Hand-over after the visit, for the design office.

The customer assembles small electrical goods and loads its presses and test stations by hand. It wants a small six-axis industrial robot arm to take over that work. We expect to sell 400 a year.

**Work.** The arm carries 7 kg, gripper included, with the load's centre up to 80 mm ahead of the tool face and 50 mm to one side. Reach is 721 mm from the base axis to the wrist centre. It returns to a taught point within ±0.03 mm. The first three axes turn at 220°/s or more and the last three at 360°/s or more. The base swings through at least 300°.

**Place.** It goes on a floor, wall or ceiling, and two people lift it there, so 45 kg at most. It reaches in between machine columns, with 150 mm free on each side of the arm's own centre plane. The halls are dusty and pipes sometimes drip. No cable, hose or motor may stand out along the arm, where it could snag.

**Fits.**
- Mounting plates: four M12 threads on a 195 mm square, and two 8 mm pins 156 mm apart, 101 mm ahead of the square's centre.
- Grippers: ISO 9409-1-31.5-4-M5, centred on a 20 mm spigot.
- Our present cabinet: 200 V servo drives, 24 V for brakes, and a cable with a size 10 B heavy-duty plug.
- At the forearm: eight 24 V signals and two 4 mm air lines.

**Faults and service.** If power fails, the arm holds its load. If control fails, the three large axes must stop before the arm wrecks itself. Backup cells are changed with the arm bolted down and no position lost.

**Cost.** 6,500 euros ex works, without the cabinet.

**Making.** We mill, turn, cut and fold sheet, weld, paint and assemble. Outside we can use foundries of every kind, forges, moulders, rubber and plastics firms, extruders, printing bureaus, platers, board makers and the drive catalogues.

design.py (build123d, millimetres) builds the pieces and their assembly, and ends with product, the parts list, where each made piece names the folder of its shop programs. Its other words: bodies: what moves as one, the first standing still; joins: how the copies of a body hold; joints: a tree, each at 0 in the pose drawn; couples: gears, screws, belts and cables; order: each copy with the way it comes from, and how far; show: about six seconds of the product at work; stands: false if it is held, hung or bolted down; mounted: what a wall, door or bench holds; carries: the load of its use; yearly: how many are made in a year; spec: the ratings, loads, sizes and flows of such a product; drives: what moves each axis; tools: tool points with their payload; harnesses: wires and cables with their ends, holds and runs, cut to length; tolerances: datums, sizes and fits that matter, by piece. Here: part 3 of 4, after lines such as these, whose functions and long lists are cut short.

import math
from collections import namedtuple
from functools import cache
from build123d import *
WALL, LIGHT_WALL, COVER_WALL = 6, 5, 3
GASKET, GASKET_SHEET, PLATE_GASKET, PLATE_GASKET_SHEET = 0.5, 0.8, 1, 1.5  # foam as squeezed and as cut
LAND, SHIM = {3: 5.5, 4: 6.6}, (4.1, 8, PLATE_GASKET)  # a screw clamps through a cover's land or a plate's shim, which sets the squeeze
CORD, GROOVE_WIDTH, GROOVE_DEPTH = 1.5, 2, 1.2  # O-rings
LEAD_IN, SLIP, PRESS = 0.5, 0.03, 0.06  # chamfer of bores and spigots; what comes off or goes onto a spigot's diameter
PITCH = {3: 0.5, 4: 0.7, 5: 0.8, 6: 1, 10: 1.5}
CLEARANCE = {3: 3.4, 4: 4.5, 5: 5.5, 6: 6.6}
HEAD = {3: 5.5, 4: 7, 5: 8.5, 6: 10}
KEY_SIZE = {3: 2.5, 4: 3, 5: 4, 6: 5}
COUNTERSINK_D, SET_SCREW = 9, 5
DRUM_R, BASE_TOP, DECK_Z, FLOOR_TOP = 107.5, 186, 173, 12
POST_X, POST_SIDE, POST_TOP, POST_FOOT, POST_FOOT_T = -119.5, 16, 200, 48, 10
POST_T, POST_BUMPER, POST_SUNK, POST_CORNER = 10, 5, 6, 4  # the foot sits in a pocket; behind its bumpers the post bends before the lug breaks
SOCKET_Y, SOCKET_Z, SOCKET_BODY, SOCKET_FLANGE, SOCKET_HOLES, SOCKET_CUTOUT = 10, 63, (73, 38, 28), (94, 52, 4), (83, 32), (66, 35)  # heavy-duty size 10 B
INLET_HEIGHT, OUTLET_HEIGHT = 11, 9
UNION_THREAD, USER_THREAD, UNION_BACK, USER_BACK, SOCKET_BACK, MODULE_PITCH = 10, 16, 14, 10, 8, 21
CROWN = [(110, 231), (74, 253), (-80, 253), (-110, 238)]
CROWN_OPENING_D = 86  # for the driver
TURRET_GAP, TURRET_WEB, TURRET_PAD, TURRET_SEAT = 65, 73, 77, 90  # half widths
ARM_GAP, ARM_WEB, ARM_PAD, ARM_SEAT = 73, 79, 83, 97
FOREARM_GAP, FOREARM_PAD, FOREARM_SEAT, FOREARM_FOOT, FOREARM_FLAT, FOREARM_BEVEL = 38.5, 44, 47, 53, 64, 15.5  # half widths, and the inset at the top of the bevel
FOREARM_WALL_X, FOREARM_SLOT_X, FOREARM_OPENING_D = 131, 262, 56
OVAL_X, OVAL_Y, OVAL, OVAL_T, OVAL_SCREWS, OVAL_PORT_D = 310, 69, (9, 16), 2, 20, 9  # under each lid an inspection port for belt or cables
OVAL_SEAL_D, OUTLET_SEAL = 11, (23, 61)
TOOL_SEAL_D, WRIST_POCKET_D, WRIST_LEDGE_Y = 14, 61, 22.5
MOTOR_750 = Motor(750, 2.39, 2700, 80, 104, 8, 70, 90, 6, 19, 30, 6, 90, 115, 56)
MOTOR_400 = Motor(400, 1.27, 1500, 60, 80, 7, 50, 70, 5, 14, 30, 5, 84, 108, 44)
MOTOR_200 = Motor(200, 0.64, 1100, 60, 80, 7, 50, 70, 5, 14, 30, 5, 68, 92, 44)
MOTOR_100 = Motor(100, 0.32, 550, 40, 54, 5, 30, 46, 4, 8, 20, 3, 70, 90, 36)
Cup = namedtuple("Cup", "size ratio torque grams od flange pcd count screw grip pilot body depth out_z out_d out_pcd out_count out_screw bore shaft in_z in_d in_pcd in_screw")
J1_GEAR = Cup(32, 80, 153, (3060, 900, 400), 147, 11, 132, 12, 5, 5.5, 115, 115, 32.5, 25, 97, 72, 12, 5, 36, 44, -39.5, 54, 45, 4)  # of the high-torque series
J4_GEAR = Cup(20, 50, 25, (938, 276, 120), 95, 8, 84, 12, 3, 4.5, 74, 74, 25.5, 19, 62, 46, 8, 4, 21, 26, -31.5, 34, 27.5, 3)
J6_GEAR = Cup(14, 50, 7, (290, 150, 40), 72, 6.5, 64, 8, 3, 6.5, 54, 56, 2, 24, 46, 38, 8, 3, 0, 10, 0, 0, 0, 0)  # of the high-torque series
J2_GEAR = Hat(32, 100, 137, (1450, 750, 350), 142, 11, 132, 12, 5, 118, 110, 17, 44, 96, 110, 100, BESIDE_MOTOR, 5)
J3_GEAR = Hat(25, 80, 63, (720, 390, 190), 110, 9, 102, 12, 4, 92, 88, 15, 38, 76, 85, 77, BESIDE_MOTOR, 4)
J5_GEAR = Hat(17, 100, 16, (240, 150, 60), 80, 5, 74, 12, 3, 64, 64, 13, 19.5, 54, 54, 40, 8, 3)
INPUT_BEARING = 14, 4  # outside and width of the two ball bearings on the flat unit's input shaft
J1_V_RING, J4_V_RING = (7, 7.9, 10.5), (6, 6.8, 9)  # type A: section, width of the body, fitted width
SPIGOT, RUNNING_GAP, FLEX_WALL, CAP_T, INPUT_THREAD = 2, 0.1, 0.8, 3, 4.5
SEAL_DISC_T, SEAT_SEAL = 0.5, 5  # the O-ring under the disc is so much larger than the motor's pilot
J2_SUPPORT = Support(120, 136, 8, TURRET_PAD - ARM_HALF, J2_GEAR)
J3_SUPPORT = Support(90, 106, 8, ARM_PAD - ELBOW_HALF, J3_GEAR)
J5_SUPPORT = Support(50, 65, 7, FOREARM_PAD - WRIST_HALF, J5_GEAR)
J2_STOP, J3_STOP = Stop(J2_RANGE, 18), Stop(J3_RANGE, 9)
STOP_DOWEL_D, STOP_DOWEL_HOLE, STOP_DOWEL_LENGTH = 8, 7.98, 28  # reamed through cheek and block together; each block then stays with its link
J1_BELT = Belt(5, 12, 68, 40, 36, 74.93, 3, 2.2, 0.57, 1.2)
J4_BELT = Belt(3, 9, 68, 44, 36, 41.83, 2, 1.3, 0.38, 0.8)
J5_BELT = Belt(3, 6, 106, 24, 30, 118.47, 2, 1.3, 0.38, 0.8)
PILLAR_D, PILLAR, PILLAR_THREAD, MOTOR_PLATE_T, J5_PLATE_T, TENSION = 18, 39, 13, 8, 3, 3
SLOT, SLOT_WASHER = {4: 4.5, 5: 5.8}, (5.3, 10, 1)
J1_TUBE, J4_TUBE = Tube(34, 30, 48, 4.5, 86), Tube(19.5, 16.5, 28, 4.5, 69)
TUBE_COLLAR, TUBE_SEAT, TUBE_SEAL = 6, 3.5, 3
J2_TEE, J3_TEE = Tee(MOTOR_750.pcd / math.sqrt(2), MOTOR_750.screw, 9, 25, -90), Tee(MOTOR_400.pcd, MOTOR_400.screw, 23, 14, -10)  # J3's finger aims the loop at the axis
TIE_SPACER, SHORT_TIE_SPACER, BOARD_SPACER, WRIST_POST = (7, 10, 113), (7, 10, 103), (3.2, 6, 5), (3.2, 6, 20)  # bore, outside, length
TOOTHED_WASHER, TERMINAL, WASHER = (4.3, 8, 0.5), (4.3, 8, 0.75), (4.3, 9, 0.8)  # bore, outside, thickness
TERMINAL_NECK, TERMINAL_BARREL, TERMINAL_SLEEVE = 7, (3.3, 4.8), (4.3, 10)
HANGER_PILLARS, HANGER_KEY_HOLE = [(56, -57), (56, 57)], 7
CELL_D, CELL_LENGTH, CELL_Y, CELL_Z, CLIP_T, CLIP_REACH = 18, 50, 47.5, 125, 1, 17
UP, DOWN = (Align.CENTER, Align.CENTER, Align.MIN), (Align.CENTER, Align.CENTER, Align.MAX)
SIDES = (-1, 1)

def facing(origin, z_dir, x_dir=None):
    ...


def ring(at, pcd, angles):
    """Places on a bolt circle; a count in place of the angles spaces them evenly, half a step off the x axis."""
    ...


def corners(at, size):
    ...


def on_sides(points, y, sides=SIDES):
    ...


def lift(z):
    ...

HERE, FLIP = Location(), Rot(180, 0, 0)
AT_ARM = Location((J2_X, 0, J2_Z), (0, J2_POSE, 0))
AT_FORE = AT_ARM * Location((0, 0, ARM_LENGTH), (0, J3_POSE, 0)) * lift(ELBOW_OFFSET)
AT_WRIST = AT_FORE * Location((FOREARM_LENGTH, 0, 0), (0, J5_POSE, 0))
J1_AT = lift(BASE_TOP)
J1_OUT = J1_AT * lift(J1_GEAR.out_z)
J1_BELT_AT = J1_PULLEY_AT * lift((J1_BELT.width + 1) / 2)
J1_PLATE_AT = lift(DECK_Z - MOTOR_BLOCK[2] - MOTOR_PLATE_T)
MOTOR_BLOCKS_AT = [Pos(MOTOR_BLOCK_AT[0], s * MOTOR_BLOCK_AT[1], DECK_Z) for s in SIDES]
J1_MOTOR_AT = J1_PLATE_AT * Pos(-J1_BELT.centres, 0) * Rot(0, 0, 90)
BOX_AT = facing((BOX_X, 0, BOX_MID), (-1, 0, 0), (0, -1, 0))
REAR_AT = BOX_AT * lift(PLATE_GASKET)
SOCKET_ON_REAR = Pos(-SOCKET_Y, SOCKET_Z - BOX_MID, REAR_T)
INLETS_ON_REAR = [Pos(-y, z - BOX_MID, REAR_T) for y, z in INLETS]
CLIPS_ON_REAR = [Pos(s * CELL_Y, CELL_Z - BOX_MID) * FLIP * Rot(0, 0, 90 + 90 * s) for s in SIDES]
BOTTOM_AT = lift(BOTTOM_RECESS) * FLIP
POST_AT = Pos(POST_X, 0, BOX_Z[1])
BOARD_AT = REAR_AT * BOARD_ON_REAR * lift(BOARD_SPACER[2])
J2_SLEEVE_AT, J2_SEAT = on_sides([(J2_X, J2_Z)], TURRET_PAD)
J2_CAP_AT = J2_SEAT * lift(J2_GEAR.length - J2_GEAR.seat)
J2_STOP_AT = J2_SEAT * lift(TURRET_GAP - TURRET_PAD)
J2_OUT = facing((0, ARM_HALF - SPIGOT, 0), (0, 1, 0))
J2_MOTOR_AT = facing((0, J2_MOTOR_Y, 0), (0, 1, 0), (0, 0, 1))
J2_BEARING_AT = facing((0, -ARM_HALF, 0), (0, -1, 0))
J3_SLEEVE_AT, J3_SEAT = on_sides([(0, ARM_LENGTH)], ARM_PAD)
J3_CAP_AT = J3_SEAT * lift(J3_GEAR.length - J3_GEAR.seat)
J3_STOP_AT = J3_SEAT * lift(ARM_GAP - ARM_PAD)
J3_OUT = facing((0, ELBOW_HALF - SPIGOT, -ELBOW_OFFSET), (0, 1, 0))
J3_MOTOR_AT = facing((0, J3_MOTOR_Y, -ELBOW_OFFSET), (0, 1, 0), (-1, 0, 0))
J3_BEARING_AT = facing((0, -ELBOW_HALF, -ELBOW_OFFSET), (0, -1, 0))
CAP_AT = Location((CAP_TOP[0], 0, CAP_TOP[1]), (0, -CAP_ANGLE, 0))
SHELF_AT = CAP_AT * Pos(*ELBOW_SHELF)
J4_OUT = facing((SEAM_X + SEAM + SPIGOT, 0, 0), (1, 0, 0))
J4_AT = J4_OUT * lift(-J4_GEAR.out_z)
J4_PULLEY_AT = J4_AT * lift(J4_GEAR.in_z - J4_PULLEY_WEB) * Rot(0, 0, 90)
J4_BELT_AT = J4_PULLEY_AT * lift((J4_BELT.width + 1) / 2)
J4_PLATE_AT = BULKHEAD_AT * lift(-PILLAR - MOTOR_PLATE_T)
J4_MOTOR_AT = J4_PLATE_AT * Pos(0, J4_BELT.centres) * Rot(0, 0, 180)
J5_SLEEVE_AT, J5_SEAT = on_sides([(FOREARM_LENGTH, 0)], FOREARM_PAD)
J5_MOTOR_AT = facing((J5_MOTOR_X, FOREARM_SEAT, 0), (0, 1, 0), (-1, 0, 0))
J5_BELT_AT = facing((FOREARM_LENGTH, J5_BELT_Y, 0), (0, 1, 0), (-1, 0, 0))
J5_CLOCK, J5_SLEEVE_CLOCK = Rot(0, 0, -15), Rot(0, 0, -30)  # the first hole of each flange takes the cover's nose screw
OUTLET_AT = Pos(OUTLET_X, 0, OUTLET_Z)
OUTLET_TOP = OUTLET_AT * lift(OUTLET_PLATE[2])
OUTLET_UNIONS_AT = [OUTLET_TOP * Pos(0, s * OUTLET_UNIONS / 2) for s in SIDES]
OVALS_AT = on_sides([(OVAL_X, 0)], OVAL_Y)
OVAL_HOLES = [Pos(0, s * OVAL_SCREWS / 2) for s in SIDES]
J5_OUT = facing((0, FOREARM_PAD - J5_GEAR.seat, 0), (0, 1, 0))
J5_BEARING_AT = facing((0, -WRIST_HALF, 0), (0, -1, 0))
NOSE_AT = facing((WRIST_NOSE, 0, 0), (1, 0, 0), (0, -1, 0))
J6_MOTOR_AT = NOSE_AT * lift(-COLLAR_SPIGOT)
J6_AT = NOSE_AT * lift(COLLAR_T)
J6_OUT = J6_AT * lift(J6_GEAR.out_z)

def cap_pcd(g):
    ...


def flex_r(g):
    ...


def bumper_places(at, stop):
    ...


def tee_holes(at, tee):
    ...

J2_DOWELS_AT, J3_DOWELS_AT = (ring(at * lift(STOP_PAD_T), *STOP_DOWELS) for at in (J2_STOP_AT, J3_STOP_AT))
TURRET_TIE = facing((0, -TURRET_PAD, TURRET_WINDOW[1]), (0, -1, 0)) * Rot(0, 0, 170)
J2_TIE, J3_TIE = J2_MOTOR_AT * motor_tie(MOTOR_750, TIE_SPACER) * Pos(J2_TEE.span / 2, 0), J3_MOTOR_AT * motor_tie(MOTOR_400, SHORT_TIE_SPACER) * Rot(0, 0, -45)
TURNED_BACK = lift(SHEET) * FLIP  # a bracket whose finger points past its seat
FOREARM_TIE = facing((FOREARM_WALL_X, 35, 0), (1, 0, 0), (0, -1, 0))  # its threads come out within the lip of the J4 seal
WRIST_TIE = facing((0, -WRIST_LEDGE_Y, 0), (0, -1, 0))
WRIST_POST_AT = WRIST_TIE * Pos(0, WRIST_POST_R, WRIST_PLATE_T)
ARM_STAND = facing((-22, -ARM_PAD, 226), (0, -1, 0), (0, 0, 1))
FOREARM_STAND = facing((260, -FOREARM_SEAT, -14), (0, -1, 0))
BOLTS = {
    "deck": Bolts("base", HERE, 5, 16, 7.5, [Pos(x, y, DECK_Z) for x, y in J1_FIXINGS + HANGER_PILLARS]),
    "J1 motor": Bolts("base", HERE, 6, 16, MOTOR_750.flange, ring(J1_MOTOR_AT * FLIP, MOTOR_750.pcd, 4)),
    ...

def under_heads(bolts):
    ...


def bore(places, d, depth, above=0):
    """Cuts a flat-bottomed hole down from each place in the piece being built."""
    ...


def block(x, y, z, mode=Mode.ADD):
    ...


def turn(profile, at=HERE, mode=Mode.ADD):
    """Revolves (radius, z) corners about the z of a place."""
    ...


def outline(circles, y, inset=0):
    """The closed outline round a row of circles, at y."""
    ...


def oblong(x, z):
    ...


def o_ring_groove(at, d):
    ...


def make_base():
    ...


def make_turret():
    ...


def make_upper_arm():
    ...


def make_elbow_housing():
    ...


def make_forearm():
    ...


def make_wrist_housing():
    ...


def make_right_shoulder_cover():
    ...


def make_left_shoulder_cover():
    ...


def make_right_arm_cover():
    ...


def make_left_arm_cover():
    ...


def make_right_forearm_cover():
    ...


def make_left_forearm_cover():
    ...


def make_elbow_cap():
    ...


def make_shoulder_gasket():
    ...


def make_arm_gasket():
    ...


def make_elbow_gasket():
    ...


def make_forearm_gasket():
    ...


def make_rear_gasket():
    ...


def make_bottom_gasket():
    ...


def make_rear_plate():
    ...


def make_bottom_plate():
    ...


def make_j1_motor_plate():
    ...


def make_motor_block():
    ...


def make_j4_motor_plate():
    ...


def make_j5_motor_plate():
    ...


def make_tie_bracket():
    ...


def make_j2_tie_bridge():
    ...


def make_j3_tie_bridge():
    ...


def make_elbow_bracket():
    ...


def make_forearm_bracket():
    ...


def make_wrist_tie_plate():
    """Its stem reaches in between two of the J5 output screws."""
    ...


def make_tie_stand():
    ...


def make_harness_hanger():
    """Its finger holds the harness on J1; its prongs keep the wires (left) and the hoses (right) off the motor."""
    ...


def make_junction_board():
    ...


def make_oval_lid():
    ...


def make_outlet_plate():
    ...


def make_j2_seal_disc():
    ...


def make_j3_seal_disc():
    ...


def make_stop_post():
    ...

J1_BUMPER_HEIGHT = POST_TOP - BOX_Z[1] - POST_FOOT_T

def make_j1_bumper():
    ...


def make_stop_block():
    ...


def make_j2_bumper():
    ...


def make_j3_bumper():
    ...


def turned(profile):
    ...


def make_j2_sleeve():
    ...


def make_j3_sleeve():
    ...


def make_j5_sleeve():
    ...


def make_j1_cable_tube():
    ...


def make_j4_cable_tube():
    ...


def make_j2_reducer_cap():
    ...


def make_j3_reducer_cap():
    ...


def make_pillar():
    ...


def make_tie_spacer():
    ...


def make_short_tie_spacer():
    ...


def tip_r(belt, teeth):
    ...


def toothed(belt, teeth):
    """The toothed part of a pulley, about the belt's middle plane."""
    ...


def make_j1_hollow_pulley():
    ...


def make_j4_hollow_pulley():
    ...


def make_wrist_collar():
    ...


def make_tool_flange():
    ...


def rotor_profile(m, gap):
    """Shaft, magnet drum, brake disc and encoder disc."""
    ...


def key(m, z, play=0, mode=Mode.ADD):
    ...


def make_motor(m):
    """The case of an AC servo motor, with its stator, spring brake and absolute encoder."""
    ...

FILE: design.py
def make_rotor(m):
    with BuildPart() as rotor:
        turn(rotor_profile(m, 0))
        key(m, (4, m.shaft_length - 2))
        bore([lift(m.shaft_length)], end_thread(m), 2 * end_thread(m) + 1)
    return rotor.part


def end_thread(m):
    return 5 if m.shaft > 8 else 3


def race(r, z, size=3):
    """The vee of a crossed roller bearing, upward."""
    return [(r, z - size), (r + size, z), (r, z + size)]


def pilot_and_flange(g, low, z):
    r = (g.pilot - SLIP) / 2
    return [(r - LEAD_IN, low), (r, low + LEAD_IN), (r, z + GROOVE_DEPTH), (r + GROOVE_WIDTH, z + GROOVE_DEPTH), (r + GROOVE_WIDTH, z), (g.od / 2, z), (g.od / 2, z + g.flange)]


def cup_levels(g):
    """Foot of the output ring, its rollers, and the open end of the flexspline."""
    low = 2 if g.bore else 12
    return low, (low + g.out_z - 3) / 2, 6 - g.depth if g.bore else -1


def make_cup_housing(g):
    """Circular spline and the outer ring of the output bearing."""
    (low, rollers, _), teeth, ring_r, shaft = cup_levels(g), flex_r(g) + RUNNING_GAP, g.out_d / 2 + RUNNING_GAP, g.shaft / 2 + RUNNING_GAP
    end = [(teeth, 5 - g.depth), (shaft, 5 - g.depth), (shaft, -g.depth)] if g.bore else [(teeth, -g.depth)]
    with BuildPart() as housing:
        turn([*pilot_and_flange(g, -g.depth, 0), (g.body / 2, g.flange), (g.body / 2, g.out_z - 3), (ring_r, g.out_z - 3),
              *race(ring_r, rollers)[::-1], (ring_r, low - RUNNING_GAP), (teeth, low - RUNNING_GAP), *end])
        bore(ring(HERE, g.pcd, g.count), CLEARANCE[g.screw], 0, g.flange)
        bore(ring(lift(g.grip), g.pcd, g.count), HEAD[g.screw] + 0.5, 0, g.flange)
    return housing.part


def make_cup_output(g):
    """Output flange and flexspline."""
    (low, rollers, mouth), r, flex, hole = cup_levels(g), (g.out_d - SLIP) / 2, flex_r(g), g.shaft / 2 + RUNNING_GAP
    floor = g.out_z - out_depth(g) - 1.5
    with BuildPart() as output:
        turn([(hole, floor), (flex - FLEX_WALL, floor), (flex - FLEX_WALL, mouth), (flex, mouth), (flex, low), (r, low), *race(r, rollers),
              (r, g.out_z - LEAD_IN), (r - LEAD_IN, g.out_z), (hole, g.out_z)])
        bore(ring(lift(g.out_z), g.out_pcd, g.out_count), g.out_screw, out_depth(g))
    return output.part


def out_depth(g):
    return max(6, 1.5 * g.out_screw) if isinstance(g, Cup) or g.out_screw == 3 else 9.5


def make_cup_input(g):
    """Hollow shaft and wave generator."""
    r, cam, mouth = g.shaft / 2, flex_r(g) - FLEX_WALL - RUNNING_GAP, cup_levels(g)[2]
    end, back = (g.in_d - SLIP) / 2, -g.depth - 0.4
    with BuildPart() as shaft:
        turn([(g.bore / 2, g.in_z), (end, g.in_z), (end, back), (r, back), (r, mouth), (cam, mouth), (cam, mouth + 10), (r, mouth + 10), (r, g.out_z + 1), (g.bore / 2, g.out_z + 1)])
        bore(ring(lift(g.in_z) * FLIP, g.in_pcd, 6), g.in_screw, INPUT_THREAD)
    return shaft.part


def make_hat_housing(g):
    """Hat-shaped flexspline and the outer ring of the output bearing."""
    flex, lip, ring_r, brim = flex_r(g), g.out_d / 2 + RUNNING_GAP, g.ring / 2 + RUNNING_GAP, g.length - 7
    with BuildPart() as housing:
        turn([(lip, 5), *pilot_and_flange(g, 5, g.seat), (g.body / 2, g.seat + g.flange), (g.body / 2, g.length), (flex - FLEX_WALL, g.length), (flex - FLEX_WALL, 2),
              (flex, 2), (flex, brim), (ring_r, brim), *race(ring_r, g.seat + 6)[::-1], (ring_r, 12 + RUNNING_GAP), (lip, 12 + RUNNING_GAP)])
        bore(ring(lift(g.seat), g.pcd, g.count), CLEARANCE[g.screw], 0, g.flange)
        bore(ring(lift(g.length), cap_pcd(g), 4), 3, 6)
    return housing.part


def output_o_ring_d(g):
    return round(2 * flex_r(g) + 3)


def make_hat_output(g):
    """Circular spline and the inner ring of the output bearing."""
    teeth, r = flex_r(g) + RUNNING_GAP, (g.out_d - SLIP) / 2
    with BuildPart() as output:
        turn([(teeth, 0), (r - LEAD_IN, 0), (r, LEAD_IN), (r, 12),
              (g.ring / 2, 12), *race(g.ring / 2, g.seat + 6), (g.ring / 2, g.length - 8), (teeth, g.length - 8)])
        o_ring_groove(FLIP, output_o_ring_d(g))
        bore(ring(FLIP, g.out_pcd, g.out_angles), g.out_screw, out_depth(g))
    return output.part


def make_wave_generator(g, m, z):
    """It sits on the motor's keyed shaft, its cam z from the motor's face."""
    hub, cam, top = m.shaft / 2 + m.key, flex_r(g) - FLEX_WALL - RUNNING_GAP, z + round(g.size / 3)
    with BuildPart() as generator:
        turn([(0, 4), (hub, 4), (hub, z), (cam, z), (cam, top), (hub, top), (hub, m.shaft_length + 3), (0, m.shaft_length + 3)])
        bore([lift(m.shaft_length)], m.shaft, m.shaft_length)
        Hole(CLEARANCE[end_thread(m)] / 2)
        key(m, (0, m.shaft_length - 1), 0.2, Mode.SUBTRACT)
    return generator.part


def make_flat_housing(g=J5_GEAR):
    flex, lip, top, hole = flex_r(g), g.out_d / 2 + RUNNING_GAP, g.seat + g.flange, MOTOR_100.shaft / 2 + RUNNING_GAP
    boss = INPUT_BEARING[0] / 2 + 2  # round the outer input bearing; the inner one sits in the output plate
    with BuildPart() as housing:
        turn([(lip, 3), *pilot_and_flange(g, 3, g.seat), (boss, top), (boss, g.length), (hole, g.length), (hole, top - 2.5), (flex - FLEX_WALL, top - 2.5),
              (flex - FLEX_WALL, 7.5), (flex, 7.5), (flex, top - 2.5), (lip, top - 2.5), *race(lip, 10, 2.5)[::-1]])
        bore(ring(lift(g.seat), g.pcd, g.count), CLEARANCE[g.screw], 0, g.flange)
    return housing.part


def make_flat_output(g=J5_GEAR):
    r, teeth, top = (g.out_d - SLIP) / 2, flex_r(g) + RUNNING_GAP, g.seat + g.flange - 2.5 - RUNNING_GAP
    with BuildPart() as output:
        turn([(0, 0), (r - LEAD_IN, 0), (r, LEAD_IN), *race(r, 10, 2.5), (r, top), (teeth, top), (teeth, 7), (0, 7)])
        bore([lift(7)], MOTOR_100.shaft + 2 * RUNNING_GAP, INPUT_BEARING[1] + RUNNING_GAP)
        bore(ring(FLIP, g.out_pcd, g.out_angles), g.out_screw, out_depth(g))
    return output.part


def make_flat_input(g=J5_GEAR):
    cam, r, top = flex_r(g) - FLEX_WALL - RUNNING_GAP, MOTOR_100.shaft / 2, g.seat + g.flange - 2.5 - RUNNING_GAP
    with BuildPart() as shaft:
        turn([(0, 7 - INPUT_BEARING[1]), (r, 7 - INPUT_BEARING[1]), (r, 7 + RUNNING_GAP), (cam, 7 + RUNNING_GAP), (cam, top), (r, top), (r, 29), (0, 29)])
        key(MOTOR_100, (20, 28))
    return shaft.part


def make_keyed_pulley(belt, m, teeth, flanges=SIDES):
    half, r = (belt.width + 1) / 2, tip_r(belt, teeth)
    with BuildPart() as pulley:
        toothed(belt, teeth)
        with Locations(*[lift(s * (half + 0.5)) for s in flanges]):
            Cylinder(r + 2, 1)
        Hole(m.shaft / 2)
        key(m, (-half - 1, half + 1), 0.2, Mode.SUBTRACT)
        bore([set_screw_at(m)], 3, SET_SCREW, r)
    return pulley.part


def set_screw_at(m):
    return facing((-m.shaft / 2 - SET_SCREW, 0, 0), (-1, 0, 0))


def make_belt(belt):
    """Round the reducer's pulley at the origin and the motor's on x."""
    r1, r2 = (n * belt.pitch / math.tau for n in (belt.driven, belt.driver))
    lean = math.asin((r1 - r2) / belt.centres)
    wrap, run = r1 * (math.pi / 2 + lean), belt.centres * math.cos(lean)

    def point(s, out):
        angle = math.pi - min(s, wrap) / r1 - max(s - wrap - run, 0) / r2
        t = min(max(s - wrap, 0) / run, 1)
        r = r1 + (r2 - r1) * t + out
        return belt.centres * t + r * math.cos(angle), r * math.sin(angle)

    flank = [(0.25 * belt.groove, 0.25 - belt.land - belt.depth), (0.47 * belt.groove, -belt.land)]
    tooth = [(-u, v) for u, v in reversed(flank)] + flank
    upper = [point(k * belt.pitch + u, v) for k in range(belt.teeth // 2 + 1) for u, v in tooth][2:-2]
    back = Rot(-90, 0, 0) * outline([(0, 0, r1 + belt.back), (belt.centres, 0, r2 + belt.back)], 0)
    with BuildPart() as loop:
        extrude(Face(back), belt.width / 2, both=True)
        extrude(Face(Wire.make_polygon([(x, y, -belt.width) for x, y in upper + [(x, -y) for x, y in reversed(upper)]])), 2 * belt.width, (0, 0, 1), mode=Mode.SUBTRACT)
    return loop.part


def make_bearing_ring(support, outer):
    pitch, section = (support.bore + support.od) / 4, (support.od - support.bore) / 2
    radii = (pitch + section / 6, support.od / 2) if outer else (support.bore / 2, pitch - section / 6)
    with BuildPart() as race_ring:
        turn(oblong(radii, (-support.width, 0)))
        with Locations(lift(-support.width / 2)):
            Torus(pitch, section / 4 + (0.05 if outer else 0), mode=Mode.SUBTRACT if outer else Mode.ADD)
    return race_ring.part


# ================================================================ other bought parts
def make_o_ring(d):
    with BuildPart() as seal:
        Torus((d + CORD) / 2, CORD / 2)
    return seal.part


def make_outlet_o_ring():
    with BuildPart() as seal:
        with BuildSketch(mode=Mode.PRIVATE) as groove:
            SlotOverall(OUTLET_SEAL[1], OUTLET_SEAL[0], rotation=90)
        path = groove.sketch.wire()
        with BuildSketch(Plane(path ^ 0)):
            Circle(CORD / 2)
        sweep(path=path)
    return seal.part


def make_v_ring(g, size):
    """Its body grips the reducer, and its lip runs on the next link."""
    (section, body, fitted), r, unstretched = size, g.body / 2, round(0.978 * g.body / 2, 1)
    back, lip = -SPIGOT - fitted, RUNNING_GAP - SPIGOT
    return turned([(unstretched, back), (r + 0.7 * section, back), (r + section, back + 0.6 * body), (r + 0.3 * section, back + 0.75 * body),
                   (r + section + 0.6, lip - 1), (r + section, lip), (r + 0.1 * section, back + body), (unstretched, back + body)])


def make_blanking_plug(d, wall):
    r = d / 2
    return turned([(0, 2), (r + 3, 2), (r + 4, 0), (r, 0), (r, -wall), (r + 1, -wall), (r - 1, -wall - 2), (r - 3, -wall - 2), (r - 3, 0), (0, 0)])


def make_stop_dowel():
    with BuildPart() as pin:
        Cylinder(STOP_DOWEL_D / 2, STOP_DOWEL_LENGTH, align=DOWN)
        chamfer(edges().filter_by(GeomType.CIRCLE), LEAD_IN)
    return pin.part


def hexagon(flats, z, height, mode=Mode.ADD):
    with BuildSketch(Plane.XY.offset(z)) as section:
        RegularPolygon(flats / 2, 6, major_radius=False)
    extrude(section.sketch, height, mode=mode)


def make_screw(standard, d, length):
    tip = [(0, -length), (0.38 * d, -length), (d / 2, 0.12 * d - length)]
    with BuildPart() as screw:
        if standard == "ISO4762":
            turn([*tip, (d / 2, 0), (HEAD[d] / 2, 0), (HEAD[d] / 2, 0.9 * d), (HEAD[d] / 2 - 0.1 * d, d), (0, d)])
            hexagon(KEY_SIZE[d], d, -0.55 * d, Mode.SUBTRACT)
        else:
            turn([*tip, *([(d / 2, -0.62 * d), (1.12 * d, 0)] if standard == "ISO10642" else [(d / 2, 0)]), (0, 0)])
            hexagon(d - 1.5, 0, -0.45 * d, Mode.SUBTRACT)
    return screw.part


def make_lid_screw():
    with BuildPart() as screw:
        turn([(0, -6.5), (1.1, -5.5), (1.1, 0), (2, 0), (2, 0.9), (1.2, 1.6), (0, 1.6)])
        hexagon(1.5, 1.6, -1, Mode.SUBTRACT)
    return screw.part


def make_washer(hole, outside, thickness):
    return turned(oblong((hole / 2, outside / 2), (0, thickness)))


TERMINAL_AXIS = facing((TERMINAL_NECK, 0, TERMINAL_BARREL[0] / 2), (1, 0, 0))
TERMINAL_MOUTH = TERMINAL_AXIS * lift(TERMINAL_SLEEVE[1])


def make_ring_terminal():
    (hole, outside, thickness), (barrel, length) = TERMINAL, TERMINAL_BARREL
    with BuildPart() as terminal:
        Cylinder(outside / 2, thickness, align=UP)
        block((0, TERMINAL_NECK - 0.2), (-1.4, 1.4), (0, thickness))
        Hole(hole / 2)
        with Locations(TERMINAL_AXIS * lift(-0.8)):
            Cylinder(barrel / 2, length, align=UP)
            Cylinder(barrel / 2 - thickness - 0.01, length, align=UP, mode=Mode.SUBTRACT)
    return terminal.part

def make_terminal_sleeve():
    with BuildPart() as sleeve:
        turn(oblong((TERMINAL_BARREL[0] / 2 + SLIP, TERMINAL_SLEEVE[0] / 2), (0, TERMINAL_SLEEVE[1])), TERMINAL_AXIS)
    return sleeve.part


def insert_ears(mode):
    with Locations(lift(8)):
        Box(SOCKET_CUTOUT[0] + 2, SOCKET_CUTOUT[1] - 6, 2, mode=mode)


def make_socket_housing():
    with BuildPart() as housing:
        for width, height, depth in (SOCKET_FLANGE, SOCKET_BODY):
            with BuildSketch():
                RectangleRounded(width, height, 3)
            extrude(amount=depth)
        with GridLocations(44, 0, 2, 1):  # pegs for the hood's levers
            with Locations((0, 0, 12)):
                Cylinder(3, SOCKET_BODY[1] + 10, rotation=(90, 0, 0))
        Box(SOCKET_CUTOUT[0] - 2, SOCKET_CUTOUT[1] - 2, 2 * SOCKET_BODY[2], mode=Mode.SUBTRACT)
        insert_ears(Mode.SUBTRACT)
        bore(corners(HERE, SOCKET_HOLES), CLEARANCE[4], 0, SOCKET_FLANGE[2])
    return housing.part


def socket_pins(module):
    return [Pos(MODULE_PITCH * module + 4 * (k % 4 - 1.5), 4.5 * (k // 4 - 2.5)) for k in range(24)]


def make_socket_insert():
    with BuildPart() as insert:
        with Locations(lift(-SOCKET_BACK)):
            Box(SOCKET_CUTOUT[0] - 2, SOCKET_CUTOUT[1] - 2, SOCKET_BACK + 14, align=UP)
        insert_ears(Mode.ADD)
        with Locations(*[p * lift(14) for module in (-1, 0, 1) for p in socket_pins(module)]):
            Cylinder(0.8, 8, align=UP)
    return insert.part


def collet_profile():
    return [(r, INLET_HEIGHT + z) for r, z in ((2, -6), (3.6, -6), (3.6, -4), (3, -4), (3, 0), (5.5, 0), (5.5, 5), (5, 5.5), (2, 5.5))]


def make_union(height, collet=False):
    """A bulkhead union for 4 mm hose, M10 x 1."""
    with BuildPart() as union:
        turn(oblong((0, UNION_THREAD / 2), (-UNION_BACK, height)))
        hexagon(11, 0, height - 2)
        Hole(2)
        if collet:
            turn(collet_profile(), mode=Mode.SUBTRACT)
    return union.part


def make_union_collar():
    return turned(collet_profile())


def make_user_socket():
    with BuildPart() as socket:
        turn([(0, -USER_BACK), (USER_THREAD / 2, -USER_BACK), (USER_THREAD / 2, 13), (6, 13), (6, 5), (4, 5), (4, 12), (0, 12)])
        hexagon(18, 0, 4)
        bore([lift(12), *ring(lift(12), 5.5, 7)], 1, 5)
        with Locations(lift(-USER_BACK)):
            Box(11.4, 4.4, 3.2, align=UP, mode=Mode.SUBTRACT)  # JST GH header
    return socket.part


def make_cell():
    with BuildPart() as cell:
        with Locations(lift(CELL_D / 2 + CLIP_T)):
            Cylinder(CELL_D / 2, CELL_LENGTH, rotation=(90, 0, 0))
    return cell.part


def make_cell_clip():
    with BuildPart() as clip:
        block((0, CLIP_REACH + 5), (-6, 6), (0, 2 * CLIP_T))
        with Locations(lift(CELL_D / 2 + CLIP_T)):
            Cylinder(CELL_D / 2 + CLIP_T, 12, rotation=(90, 0, 0))
            Cylinder(CELL_D / 2, 12, rotation=(90, 0, 0), mode=Mode.SUBTRACT)
        bore([Pos(CLIP_REACH, 0)], CLEARANCE[4], 0, 2 * CLIP_T)
    return clip.part


# ================================================================ copies
def screws(d, length, standard="ISO4762"):
    screw = make_screw(standard, d, length)
    return [b.frame * p * screw for b in BOLTS.values() if (b.d, b.length, b.standard) == (d, length, standard) for p in under_heads(b)]


def screw_name(bolts):
    return f"{'Screw' if bolts.standard == 'ISO4762' else 'Countersunk screw'} M{bolts.d}x{bolts.length}"


def copies(piece, count, first=1):
    return [f"{piece}-{k}" for k in range(first, first + count)]


def screwed(group):
    """The names of a screw group's copies."""
    name, groups = screw_name(BOLTS[group]), list(BOLTS)
    before = sum(len(BOLTS[g].places) for g in groups[:groups.index(group)] if screw_name(BOLTS[g]) == name)
    return copies(name, len(BOLTS[group].places), before + 1)


def each(places, piece, frame=HERE):
    return [frame * p * piece for p in places]


def under_screws(*groups):
    return [BOLTS[group].frame * p for group in groups for p in BOLTS[group].places]


def both_sides(seat_y):
    return [HERE, Pos(0, 2 * seat_y + GASKET_SHEET)]


def keyed_to(pulley, motor):
    """The rotor's place: in its motor, with its key turned to the pulley's keyway."""
    return Location(motor.position, pulley.orientation)


J1_DRIVER_AT, J4_DRIVER_AT, J5_DRIVER_AT = (at * Pos(belt.centres, 0) for at, belt in ((J1_BELT_AT, J1_BELT), (J4_BELT_AT, J4_BELT), (J5_BELT_AT, J5_BELT)))
J5_PULLEYS_AT = [AT_FORE * J5_DRIVER_AT, AT_FORE * J5_BELT_AT]
SET_SCREWS_AT = [J1_DRIVER_AT * set_screw_at(MOTOR_750), AT_FORE * J4_DRIVER_AT * set_screw_at(MOTOR_200), *[p * set_screw_at(MOTOR_100) for p in J5_PULLEYS_AT]]
STANDS_AT = [AT_ARM * ARM_STAND, AT_FORE * FOREARM_STAND]
EARTHS = [name for name in BOLTS if name.endswith("earth")]
EARTHS_AT = under_screws(*EARTHS)
STOPS_AT = [J2_STOP_AT, AT_ARM * J3_STOP_AT]
TERMINALS_AT = [at * lift(TOOTHED_WASHER[2]) for at in EARTHS_AT]
IN_GROOVE, UNDER_DISC = lift(GROOVE_DEPTH / 2), lift(-SEAL_DISC_T)

if __name__ == "__main__":
    assembly = Compound(children=[
        make_base(),  # Base-1
        POST_AT * make_stop_post(),  # Stop post-1
        *each(on_sides([(POST_X, POST_TOP - J1_BUMPER_HEIGHT / 2)], POST_T / 2), make_j1_bumper()),  # J1 bumper
        BOX_AT * make_rear_gasket(),  # Rear gasket-1
        *each(BOLTS["rear"].places + BOLTS["bottom"].places, make_washer(*SHIM)),  # Plate shim
        REAR_AT * make_rear_plate(),  # Rear plate-1
        *each(EARTHS_AT, make_washer(*TOOTHED_WASHER)),  # Toothed washer
        *each(TERMINALS_AT, make_ring_terminal()),  # Earth terminal
        *each(TERMINALS_AT, make_terminal_sleeve()),  # Terminal sleeve
        *each([at * lift(TERMINAL[2]) for at in TERMINALS_AT], make_washer(*WASHER)),  # Earth washer
        REAR_AT * SOCKET_ON_REAR * make_socket_housing(),  # Main socket-1
        REAR_AT * SOCKET_ON_REAR * make_socket_insert(),  # Main socket insert-1
        *each(INLETS_ON_REAR, make_union(INLET_HEIGHT, collet=True), REAR_AT),  # Air inlet
        *each(INLETS_ON_REAR, make_union_collar(), REAR_AT),  # Air inlet collar
        *each(CLIPS_ON_REAR, make_cell(), REAR_AT),  # Encoder cell
        *each(CLIPS_ON_REAR, make_cell_clip(), REAR_AT),  # Cell clip
        BOTTOM_AT * make_bottom_gasket(),  # Bottom gasket-1
        BOTTOM_AT * lift(PLATE_GASKET) * make_bottom_plate(),  # Bottom plate-1
        *each(MOTOR_BLOCKS_AT, make_motor_block()),  # Motor block
        *each([Pos(*p, DECK_Z) for p in HANGER_PILLARS] + under_screws("bulkhead"), make_pillar()),  # Pillar
        *each([p * lift(MOTOR_PLATE_T) for p in under_screws("J1 plate", "J4 plate")], make_washer(*SLOT_WASHER)),  # Slot washer
        make_harness_hanger(),  # Harness hanger-1
        *each(under_screws("board"), make_washer(*BOARD_SPACER)),  # Board spacer
        BOARD_AT * make_junction_board(),  # Junction board-1
        J1_PLATE_AT * make_j1_motor_plate(),  # J1 motor plate-1
        J1_MOTOR_AT * make_motor(MOTOR_750),  # J1 motor-1
        keyed_to(J1_DRIVER_AT, J1_MOTOR_AT) * make_rotor(MOTOR_750),  # J1 rotor-1
        J1_DRIVER_AT * make_keyed_pulley(J1_BELT, MOTOR_750, J1_BELT.driver),  # J1 motor pulley-1
        J1_BELT_AT * make_belt(J1_BELT),  # J1 belt-1
        J1_BELT_AT * make_j1_hollow_pulley(),  # J1 hollow pulley-1
        J1_AT * make_cup_housing(J1_GEAR),  # J1 reducer housing-1
        J1_AT * make_cup_output(J1_GEAR),  # J1 reducer output-1
        J1_AT * make_cup_input(J1_GEAR),  # J1 wave generator-1
        J1_AT * IN_GROOVE * make_o_ring(J1_GEAR.pilot),  # J1 O-ring-1
        J1_OUT * make_v_ring(J1_GEAR, J1_V_RING),  # J1 lip seal-1
        J1_OUT * make_j1_cable_tube(),  # J1 cable tube-1
        J1_OUT * IN_GROOVE * make_o_ring(J1_TUBE.head + TUBE_SEAL),  # J1 tube O-ring-1
        HERE * make_turret(),  # Turret-1
        lift(CROWN[1][1] - 0.8) * make_blanking_plug(CROWN_OPENING_D, WALL + 0.7),  # Turret plug-1
        *each(both_sides(TURRET_SEAT), make_shoulder_gasket()),  # Shoulder gasket
        make_right_shoulder_cover(),  # Right shoulder cover-1
        make_left_shoulder_cover(),  # Left shoulder cover-1
        J2_SEAT * lift(-J2_GEAR.seat) * make_hat_housing(J2_GEAR),  # J2 reducer housing-1
        AT_ARM * J2_OUT * make_hat_output(J2_GEAR),  # J2 reducer output-1
        AT_ARM * J2_MOTOR_AT * make_wave_generator(J2_GEAR, MOTOR_750, 15),  # J2 wave generator-1
        J2_SEAT * IN_GROOVE * make_o_ring(J2_GEAR.pilot),  # J2 O-ring-1
        AT_ARM * J2_OUT * IN_GROOVE * make_o_ring(output_o_ring_d(J2_GEAR)),  # J2 output O-ring-1
        AT_ARM * J2_OUT * UNDER_DISC * make_j2_seal_disc(),  # J2 seal disc-1
        AT_ARM * J2_OUT * UNDER_DISC * FLIP * IN_GROOVE * make_o_ring(MOTOR_750.pilot + SEAT_SEAL),  # J2 seat O-ring-1
        AT_ARM * J2_MOTOR_AT * IN_GROOVE * make_o_ring(MOTOR_750.pilot),  # J2 pilot O-ring-1
        J2_CAP_AT * make_j2_reducer_cap(),  # J2 reducer cap-1
        J2_CAP_AT * IN_GROOVE * make_o_ring(output_o_ring_d(J2_GEAR)),  # J2 cap O-ring-1
        AT_ARM * J2_MOTOR_AT * make_motor(MOTOR_750),  # J2 motor-1
        AT_ARM * J2_MOTOR_AT * make_rotor(MOTOR_750),  # J2 rotor-1
        J2_SLEEVE_AT * make_j2_sleeve(),  # J2 sleeve-1
        AT_ARM * J2_BEARING_AT * make_bearing_ring(J2_SUPPORT, False),  # J2 bearing inner ring-1
        AT_ARM * J2_BEARING_AT * make_bearing_ring(J2_SUPPORT, True),  # J2 bearing outer ring-1
        *each(STOPS_AT, make_stop_block()),  # Stop block
        *each(J2_DOWELS_AT + [AT_ARM * p for p in J3_DOWELS_AT], make_stop_dowel()),  # Stop dowel
        *each(bumper_places(STOPS_AT[0], J2_STOP), make_j2_bumper()),  # J2 bumper
        *each(bumper_places(STOPS_AT[1], J3_STOP), make_j3_bumper()),  # J3 bumper
        AT_ARM * make_upper_arm(),  # Upper arm-1
        *each(both_sides(ARM_SEAT), make_arm_gasket(), AT_ARM),  # Arm gasket
        AT_ARM * make_right_arm_cover(),  # Right arm cover-1
        AT_ARM * make_left_arm_cover(),  # Left arm cover-1
        AT_ARM * J3_SEAT * lift(-J3_GEAR.seat) * make_hat_housing(J3_GEAR),  # J3 reducer housing-1
        AT_FORE * J3_OUT * make_hat_output(J3_GEAR),  # J3 reducer output-1
        AT_FORE * J3_MOTOR_AT * make_wave_generator(J3_GEAR, MOTOR_400, 13),  # J3 wave generator-1
        AT_ARM * J3_SEAT * IN_GROOVE * make_o_ring(J3_GEAR.pilot),  # J3 O-ring-1
        AT_FORE * J3_OUT * IN_GROOVE * make_o_ring(output_o_ring_d(J3_GEAR)),  # J3 output O-ring-1
        AT_FORE * J3_OUT * UNDER_DISC * make_j3_seal_disc(),  # J3 seal disc-1
        AT_FORE * J3_OUT * UNDER_DISC * FLIP * IN_GROOVE * make_o_ring(MOTOR_400.pilot + SEAT_SEAL),  # J3 seat O-ring-1
        AT_FORE * J3_MOTOR_AT * IN_GROOVE * make_o_ring(MOTOR_400.pilot),  # J3 pilot O-ring-1
        AT_ARM * J3_CAP_AT * make_j3_reducer_cap(),  # J3 reducer cap-1
        AT_ARM * J3_CAP_AT * IN_GROOVE * make_o_ring(output_o_ring_d(J3_GEAR)),  # J3 cap O-ring-1
        AT_FORE * J3_MOTOR_AT * make_motor(MOTOR_400),  # J3 motor-1
        AT_FORE * J3_MOTOR_AT * make_rotor(MOTOR_400),  # J3 rotor-1
        AT_ARM * J3_SLEEVE_AT * make_j3_sleeve(),  # J3 sleeve-1
        AT_FORE * J3_BEARING_AT * make_bearing_ring(J3_SUPPORT, False),  # J3 bearing inner ring-1
        AT_FORE * J3_BEARING_AT * make_bearing_ring(J3_SUPPORT, True),  # J3 bearing outer ring-1
        AT_FORE * make_elbow_housing(),  # Elbow housing-1
        AT_FORE * CAP_AT * make_elbow_gasket(),  # Elbow gasket-1
        AT_FORE * CAP_AT * make_elbow_cap(),  # Elbow cap-1
        AT_FORE * J4_PLATE_AT * make_j4_motor_plate(),  # J4 motor plate-1
        AT_FORE * J4_MOTOR_AT * make_motor(MOTOR_200),  # J4 motor-1
        AT_FORE * keyed_to(J4_DRIVER_AT, J4_MOTOR_AT) * make_rotor(MOTOR_200),  # J4 rotor-1
        AT_FORE * J4_DRIVER_AT * make_keyed_pulley(J4_BELT, MOTOR_200, J4_BELT.driver),  # J4 motor pulley-1
        AT_FORE * J4_BELT_AT * make_belt(J4_BELT),  # J4 belt-1
        AT_FORE * J4_BELT_AT * make_j4_hollow_pulley(),  # J4 hollow pulley-1
        AT_FORE * J4_AT * make_cup_housing(J4_GEAR),  # J4 reducer housing-1
        AT_FORE * J4_AT * make_cup_output(J4_GEAR),  # J4 reducer output-1
        AT_FORE * keyed_to(J4_PULLEY_AT, J4_AT) * make_cup_input(J4_GEAR),  # J4 wave generator-1
        AT_FORE * J4_AT * IN_GROOVE * make_o_ring(J4_GEAR.pilot),  # J4 O-ring-1
        AT_FORE * J4_OUT * make_v_ring(J4_GEAR, J4_V_RING),  # J4 lip seal-1
        AT_FORE * J4_OUT * make_j4_cable_tube(),  # J4 cable tube-1
        AT_FORE * J4_OUT * IN_GROOVE * make_o_ring(J4_TUBE.head + TUBE_SEAL),  # J4 tube O-ring-1
        AT_FORE * make_forearm(),  # Forearm-1
        AT_FORE * facing((FOREARM_SLOT_X, 0, 0), (1, 0, 0)) * make_blanking_plug(FOREARM_OPENING_D, WALL),  # Forearm plug-1
        *each(both_sides(FOREARM_SEAT), make_forearm_gasket(), AT_FORE),  # Forearm gasket
        AT_FORE * make_right_forearm_cover(),  # Right forearm cover-1
        AT_FORE * make_left_forearm_cover(),  # Left forearm cover-1
        *each(OVALS_AT, make_oval_lid(), AT_FORE),  # Oval lid
        *each([at * FLIP * IN_GROOVE for at in OVALS_AT], make_o_ring(OVAL_SEAL_D), AT_FORE),  # Lid O-ring
        *each([at * p * lift(OVAL_T) for at in OVALS_AT for p in OVAL_HOLES], make_lid_screw(), AT_FORE),  # Lid screw
        AT_FORE * OUTLET_AT * make_outlet_plate(),  # Outlet plate-1
        AT_FORE * OUTLET_AT * IN_GROOVE * make_outlet_o_ring(),  # Outlet O-ring-1
        AT_FORE * OUTLET_TOP * make_user_socket(),  # User socket-1
        *each(OUTLET_UNIONS_AT, make_union(OUTLET_HEIGHT), AT_FORE),  # Air outlet
        AT_FORE * J5_MOTOR_AT * make_j5_motor_plate(),  # J5 motor plate-1
        AT_FORE * J5_MOTOR_AT * make_motor(MOTOR_100),  # J5 motor-1
        AT_FORE * J5_MOTOR_AT * make_rotor(MOTOR_100),  # J5 rotor-1
        J5_PULLEYS_AT[0] * make_keyed_pulley(J5_BELT, MOTOR_100, J5_BELT.driver),  # J5 motor pulley-1
        J5_PULLEYS_AT[1] * make_keyed_pulley(J5_BELT, MOTOR_100, J5_BELT.driven, flanges=[-1]),  # J5 pulley-1
        AT_FORE * J5_BELT_AT * make_belt(J5_BELT),  # J5 belt-1
        AT_FORE * J5_SEAT * J5_CLOCK * lift(-J5_GEAR.seat) * make_flat_housing(),  # J5 reducer housing-1
        AT_WRIST * J5_OUT * make_flat_output(),  # J5 reducer output-1
        AT_FORE * keyed_to(J5_BELT_AT, J5_SEAT * lift(-J5_GEAR.seat)) * make_flat_input(),  # J5 wave generator-1
        AT_FORE * J5_SEAT * IN_GROOVE * make_o_ring(J5_GEAR.pilot),  # J5 O-ring-1
        AT_FORE * J5_SLEEVE_AT * J5_SLEEVE_CLOCK * make_j5_sleeve(),  # J5 sleeve-1
        AT_WRIST * J5_BEARING_AT * make_bearing_ring(J5_SUPPORT, False),  # J5 bearing inner ring-1
        AT_WRIST * J5_BEARING_AT * make_bearing_ring(J5_SUPPORT, True),  # J5 bearing outer ring-1
        AT_WRIST * make_wrist_housing(),  # Wrist housing-1
        AT_WRIST * NOSE_AT * make_wrist_collar(),  # Wrist collar-1
        AT_WRIST * J6_MOTOR_AT * make_motor(MOTOR_100),  # J6 motor-1
        AT_WRIST * J6_MOTOR_AT * make_rotor(MOTOR_100),  # J6 rotor-1
        AT_WRIST * J6_AT * make_cup_housing(J6_GEAR),  # J6 reducer housing-1
        AT_WRIST * J6_AT * make_cup_output(J6_GEAR),  # J6 reducer output-1
        AT_WRIST * J6_MOTOR_AT * make_wave_generator(J6_GEAR, MOTOR_100, 9),  # J6 wave generator-1
        AT_WRIST * J6_AT * IN_GROOVE * make_o_ring(J6_GEAR.pilot),  # J6 O-ring-1
        AT_WRIST * J6_MOTOR_AT * IN_GROOVE * make_o_ring(MOTOR_100.pilot),  # J6 pilot O-ring-1
        AT_WRIST * J6_OUT * IN_GROOVE * make_o_ring(TOOL_SEAL_D),  # J6 output O-ring-1
        AT_WRIST * J6_OUT * make_tool_flange(),  # Tool flange-1
        TURRET_TIE * TURNED_BACK * make_tie_bracket(),  # Tie bracket-1
        *each(tee_holes(J2_TIE * FLIP, J2_TEE), make_tie_spacer(), AT_ARM),  # Tie spacer
        *each(tee_holes(J3_TIE * FLIP, J3_TEE), make_short_tie_spacer(), AT_FORE),  # Short tie spacer
        AT_ARM * J2_TIE * make_j2_tie_bridge(),  # J2 tie bridge-1
        AT_FORE * J3_TIE * make_j3_tie_bridge(),  # J3 tie bridge-1
        AT_FORE * SHELF_AT * make_elbow_bracket(),  # Elbow bracket-1
        AT_FORE * FOREARM_TIE * make_forearm_bracket(),  # Forearm bracket-1
        AT_WRIST * WRIST_TIE * make_wrist_tie_plate(),  # Wrist tie plate-1
        AT_WRIST * WRIST_POST_AT * make_washer(*WRIST_POST),  # Wrist tie post-1
        *each(STANDS_AT, make_tie_stand()),  # Tie stand
        *each(SET_SCREWS_AT, make_screw("ISO4026", 3, SET_SCREW)),  # Set screw
        *screws(3, 6),  # Screw M3x6
        *screws(3, 8),  # Screw M3x8
        *screws(3, 10),  # Screw M3x10
        *screws(3, 12),  # Screw M3x12
        *screws(3, 16),  # Screw M3x16
        *screws(3, 18),  # Screw M3x18
        *screws(3, 25),  # Screw M3x25
        *screws(4, 6),  # Screw M4x6
        *screws(4, 8),  # Screw M4x8
        *screws(4, 10),  # Screw M4x10
        *screws(4, 12),  # Screw M4x12
        *screws(4, 16),  # Screw M4x16
        *screws(5, 10),  # Screw M5x10
        *screws(5, 12),  # Screw M5x12
        *screws(5, 14),  # Screw M5x14
        *screws(5, 16),  # Screw M5x16
        *screws(5, 20),  # Screw M5x20
        *screws(5, 30),  # Screw M5x30
        *screws(5, 120),  # Screw M5x120
        *screws(6, 16),  # Screw M6x16
        *screws(6, 20),  # Screw M6x20
        *screws(6, 25),  # Screw M6x25
        *screws(6, 130),  # Screw M6x130
        *screws(4, 10, "ISO10642"),  # Countersunk screw M4x10
    ])


# ================================================================ pieces
def point(at, *offset):
    return [round(v, 3) for v in (at * Pos(*offset or (0, 0, 0))).position]


def way(at, x=0, y=0, z=0):
    return [round(v, 6) for v in (at * Pos(x, y, z)).position - at.position]


def made(material, finish, *names):
    return {name: {"folder": name.lower().replace(" ", "_"), "material": material, "finish": finish} for name in names}


def bought(name, material, finish, grams, threads=()):
    return {"bought": name, "material": material, "finish": finish, "grams": grams, **({"threads": threads} if threads else {})}


def o_ring(d):
    return {"bought": f"ORING {d}x{CORD}"}


def tapped(places, d, depth):
    return [{"male": False, "d": d, "pitch": PITCH[d], "from": point(p), "to": point(p, 0, 0, -depth)} for p in places]


def threaded(d, pitch, length):
    return [{"male": True, "d": d, "pitch": pitch, "from": [0, 0, 0], "to": [0, 0, -length]}]


def motor_pieces(axis, m):
    name = f"AC servo motor {m.watts} W 200 V, {m.torque} N m, {m.frame} frame, with shaft seal, 24 V spring brake and multi-turn absolute encoder"
    return {f"{axis} motor": bought(name, "aluminium", "black paint", round(0.75 * m.grams)),
            f"{axis} rotor": bought(name, "steel", "bright steel", round(0.25 * m.grams), tapped([lift(m.shaft_length)], end_thread(m), 2 * end_thread(m) + 1))}


def reducer_pieces(axis, g, kind):
    name = f"strain wave reducer, {kind} unit {g.size} with crossed roller bearing, {g.ratio} to 1, {g.torque} N m" + (", input shaft on two ball bearings" if kind in ("flat", "hollow") else "")
    if isinstance(g, Cup):
        housing, output = (), ring(lift(g.out_z), g.out_pcd, g.out_count)
    else:
        housing, output = tapped(ring(lift(g.length), cap_pcd(g), 4), 3, 6) if kind == "hat" else (), ring(FLIP, g.out_pcd, g.out_angles)
    shaft = tapped(ring(lift(g.in_z) * FLIP, g.in_pcd, 6), g.in_screw, INPUT_THREAD) if kind == "hollow" else ()
    return {f"{axis} reducer housing": bought(name, "alloy steel", "blackened steel" if kind == "cup" else "grey steel", g.grams[0], housing),
            f"{axis} reducer output": bought(name, "bearing steel", "bright steel", g.grams[1], tapped(output, g.out_screw, out_depth(g))),
            f"{axis} wave generator": bought(name, "alloy steel", "bright steel", g.grams[2], shaft),
            f"{axis} O-ring": o_ring(g.pilot)}


def pulley_piece(belt, m, teeth, grams, more=""):
    screw = tapped([set_screw_at(m) * lift(0.5)], 3, SET_SCREW + 0.5)
    return bought(f"timing pulley HTD {belt.pitch}M, {teeth} teeth, {belt.width} mm belt, bore {m.shaft}, keyway{more}", "aluminium", "aluminium", grams, screw)


def belt_pieces(axis, belt, m, grams):
    return {f"{axis} belt": {**bought(f"timing belt round-tooth {belt.pitch} mm, {belt.width} wide, endless, {belt.pitch * belt.teeth} long", "rubber", "black rubber", grams[0]), "flexible": True},
            f"{axis} motor pulley": pulley_piece(belt, m, belt.driver, grams[1])}


def bearing_pieces(axis, s, grams):
    return {f"{axis} bearing {which} ring": bought(f"thin section ball bearing {s.bore} x {s.od} x {s.width}, sealed", "bearing steel", "ground steel", grams) for which in ("inner", "outer")}


AXES = ["J1", "J2", "J3", "J4", "J5", "J6"]
MOTORS = dict(zip(AXES, (MOTOR_750, MOTOR_750, MOTOR_400, MOTOR_200, MOTOR_100, MOTOR_100)))
GEARS = dict(zip(AXES, (J1_GEAR, J2_GEAR, J3_GEAR, J4_GEAR, J5_GEAR, J6_GEAR)))
MOTORS_AT = dict(zip(AXES, (J1_MOTOR_AT, AT_ARM * J2_MOTOR_AT, AT_FORE * J3_MOTOR_AT, AT_FORE * J4_MOTOR_AT, AT_FORE * J5_MOTOR_AT, AT_WRIST * J6_MOTOR_AT)))
WHITE, BLACK = "#e9e7ec", "#242426"
INLET = "bulkhead push-in union, 4 mm tube, M10 x 1, 10 bar"
MAIN_SOCKET = "heavy-duty connector size 10 B, bulkhead housing with gasket and 75-way insert, 250 V 10 A"
RING_TERMINAL = "crimp ring terminal M4, red, 0.5-1.5 mm2"
PIECES = {
    **made("aluminium A356", f"{BLACK} paint", "Base"),  # all castings come from the foundry heat treated to T6
    **made("aluminium A356", f"{WHITE} paint", "Turret", "Upper arm", "Elbow housing", "Forearm", "Wrist housing"),
    **made("PC-ABS V0", f"{WHITE} plastic", "Elbow cap", *[f"{side} {link} cover" for side in ("Right", "Left") for link in ("shoulder", "arm", "forearm")]),
    **made("foam", "light grey rubber", "Shoulder gasket", "Arm gasket", "Elbow gasket", "Forearm gasket"),  # closed-cell EPDM
    **made("foam", "black rubber", "Rear gasket", "Bottom gasket"),  # closed-cell EPDM
    **made("rubber NBR", "black rubber", "J1 bumper", "J2 bumper", "J3 bumper"),  # 90 Shore A
    **made("stainless steel 304", "stainless steel", "J2 seal disc", "J3 seal disc"),
    **made("mild steel S235", f"{BLACK} paint", "Rear plate", "Bottom plate"),
    **made("mild steel S235", "zinc steel", "J5 motor plate", "Wrist tie plate", "Tie spacer", "Short tie spacer"),
    **made("aluminium 5052-H32", "aluminium", "J1 motor plate", "J4 motor plate"),
    **made("steel DC01", "zinc steel", "Tie bracket", "Tie stand", "J2 tie bridge", "J3 tie bridge", "Elbow bracket", "Forearm bracket", "Harness hanger"),
    **made("aluminium 5052-H32", f"{WHITE} paint", "Oval lid"),
    **made("aluminium 6061-T6", "aluminium", "Outlet plate", "J2 sleeve", "J3 sleeve", "J5 sleeve", "J2 reducer cap", "J3 reducer cap", "J1 hollow pulley", "J4 hollow pulley"),
    **made("aluminium 6061-T6", "black anodised aluminium", "Wrist collar"),
    **made("steel C45", "blackened steel", "Stop post", "Tool flange"),
    **made("structural steel S355", "zinc steel", "Stop block"),
    **made("aluminium 6061-T6", "aluminium", "Pillar", "Motor block"),
    **made("acetal (POM)", "white plastic", "J1 cable tube", "J4 cable tube"),
    **made("FR4", "green plastic", "Junction board"),
    **{k: v for axis, kind in zip(AXES, ("hollow", "hat", "hat", "hollow", "flat", "cup")) for k, v in (motor_pieces(axis, MOTORS[axis]) | reducer_pieces(axis, GEARS[axis], kind)).items()},
    **belt_pieces("J1", J1_BELT, MOTOR_750, (14, 84)),
    **belt_pieces("J4", J4_BELT, MOTOR_200, (5, 23)),
    **belt_pieces("J5", J5_BELT, MOTOR_100, (4, 14)),
    "J5 pulley": pulley_piece(J5_BELT, MOTOR_100, J5_BELT.driven, 8, ", one flange"),
    **bearing_pieces("J2", J2_SUPPORT, 70), **bearing_pieces("J3", J3_SUPPORT, 55), **bearing_pieces("J5", J5_SUPPORT, 26),
    **{f"{axis} {use} O-ring": o_ring(output_o_ring_d(GEARS[axis])) for axis in ("J2", "J3") for use in ("output", "cap")},
    **{f"{axis} seat O-ring": o_ring(MOTORS[axis].pilot + SEAT_SEAL) for axis in ("J2", "J3")},
    **{f"{axis} pilot O-ring": o_ring(MOTORS[axis].pilot) for axis in ("J2", "J3", "J6")},
    **{f"{axis} tube O-ring": o_ring(tube.head + TUBE_SEAL) for axis, tube in (("J1", J1_TUBE), ("J4", J4_TUBE))},
    "J6 output O-ring": o_ring(TOOL_SEAL_D),
    "Lid O-ring": o_ring(OVAL_SEAL_D),
    "Outlet O-ring": bought(f"O-ring 45 x {CORD}, laid in an oval groove", "rubber NBR", "black rubber", 0.3),
    **{f"{axis} lip seal": bought(f"V-ring seal for a {GEARS[axis].body} shaft", "rubber FKM", "black rubber", 8) for axis in ("J1", "J4")},

    "Turret plug": bought(f"blind grommet {CROWN_OPENING_D}", "rubber", "white rubber", 25),
    "Forearm plug": bought(f"blind grommet {FOREARM_OPENING_D}", "rubber", "white rubber", 12),
    "Main socket": bought(MAIN_SOCKET, "aluminium", "light grey paint", 130),
    "Main socket insert": bought(MAIN_SOCKET, "PC", "grey plastic", 70),
    "User socket": bought("circular connector M12 A, 8 pins, panel, M16 thread, JST GH header at its back, 30 V, 1 A", "brass", "nickel", 18, threaded(USER_THREAD, 1.5, USER_BACK)),
    "Air inlet": bought(INLET, "brass", "nickel", 14, threaded(UNION_THREAD, 1, UNION_BACK)),
    "Air inlet collar": bought(INLET, "pom", "#f2c500 plastic", 0.6),
    "Air outlet": bought("bulkhead push-in fitting, 4 mm tube to M5 port, M10 x 1, 10 bar", "brass", "nickel", 12, threaded(UNION_THREAD, 1, UNION_BACK)),
    "Encoder cell": bought("primary cell ER18505, 3.6 V 4 Ah, with leads", "steel", "#1470c0 plastic", 30),
    "Cell clip": {**bought("nylon P-clip 18 mm, 12 wide, M4", "pa6", "black plastic", 2), "flexible": True},
    **{name: bought(f"aluminium round spacer M3 x {size[2]}, plain, outside {size[1]}", "aluminium", "aluminium", grams)
       for name, size, grams in (("Board spacer", BOARD_SPACER, 0.3), ("Wrist tie post", WRIST_POST, 1.1))},
    "Plate shim": bought("shim ring DIN 988, 4 x 8 x 1", "stainless steel", "stainless steel", 0.3),
    "Toothed washer": bought("serrated lock washer DIN 6798 A, 4.3 x 8 x 0.5", "spring steel", "zinc steel", 0.14),
    "Earth terminal": bought(RING_TERMINAL, "copper, tinned", "tin", 0.56),
    "Terminal sleeve": bought(RING_TERMINAL, "pvc", "red plastic", 0.08),
    "Earth washer": {"bought": "ISO7089 M4"},
    "Slot washer": {"bought": "ISO7089 M5"},
    "Stop dowel": bought(f"hardened dowel pin {STOP_DOWEL_D} m6 x {STOP_DOWEL_LENGTH}, steel, ISO 8734", "hardened steel, 60 HRC", "ground steel", 11),
    "Set screw": {"bought": f"ISO4026 M3x{SET_SCREW}"},
    "Lid screw": {"bought": "TAPPING 2.2x6.5"},
    **{screw_name(b): {"bought": f"{b.standard} M{b.d}x{b.length}", "finish": "zinc steel" if b.standard == "ISO4762" and b.d < 5 else "blackened steel"} for b in BOLTS.values()},
}


# ================================================================ bodies and joints
def of(axis, *names):
    return [f"{axis} {name}-1" for name in names]


ON_THE_FORK = "reducer housing", "O-ring", "reducer cap", "cap O-ring", "sleeve", "bearing inner ring"
IN_THE_FORK = "reducer output", "output O-ring", "seal disc", "seat O-ring", "pilot O-ring", "motor", "bearing outer ring", "tie bridge"
EARTH_PIECES = "Toothed washer", "Earth terminal", "Terminal sleeve", "Earth washer"
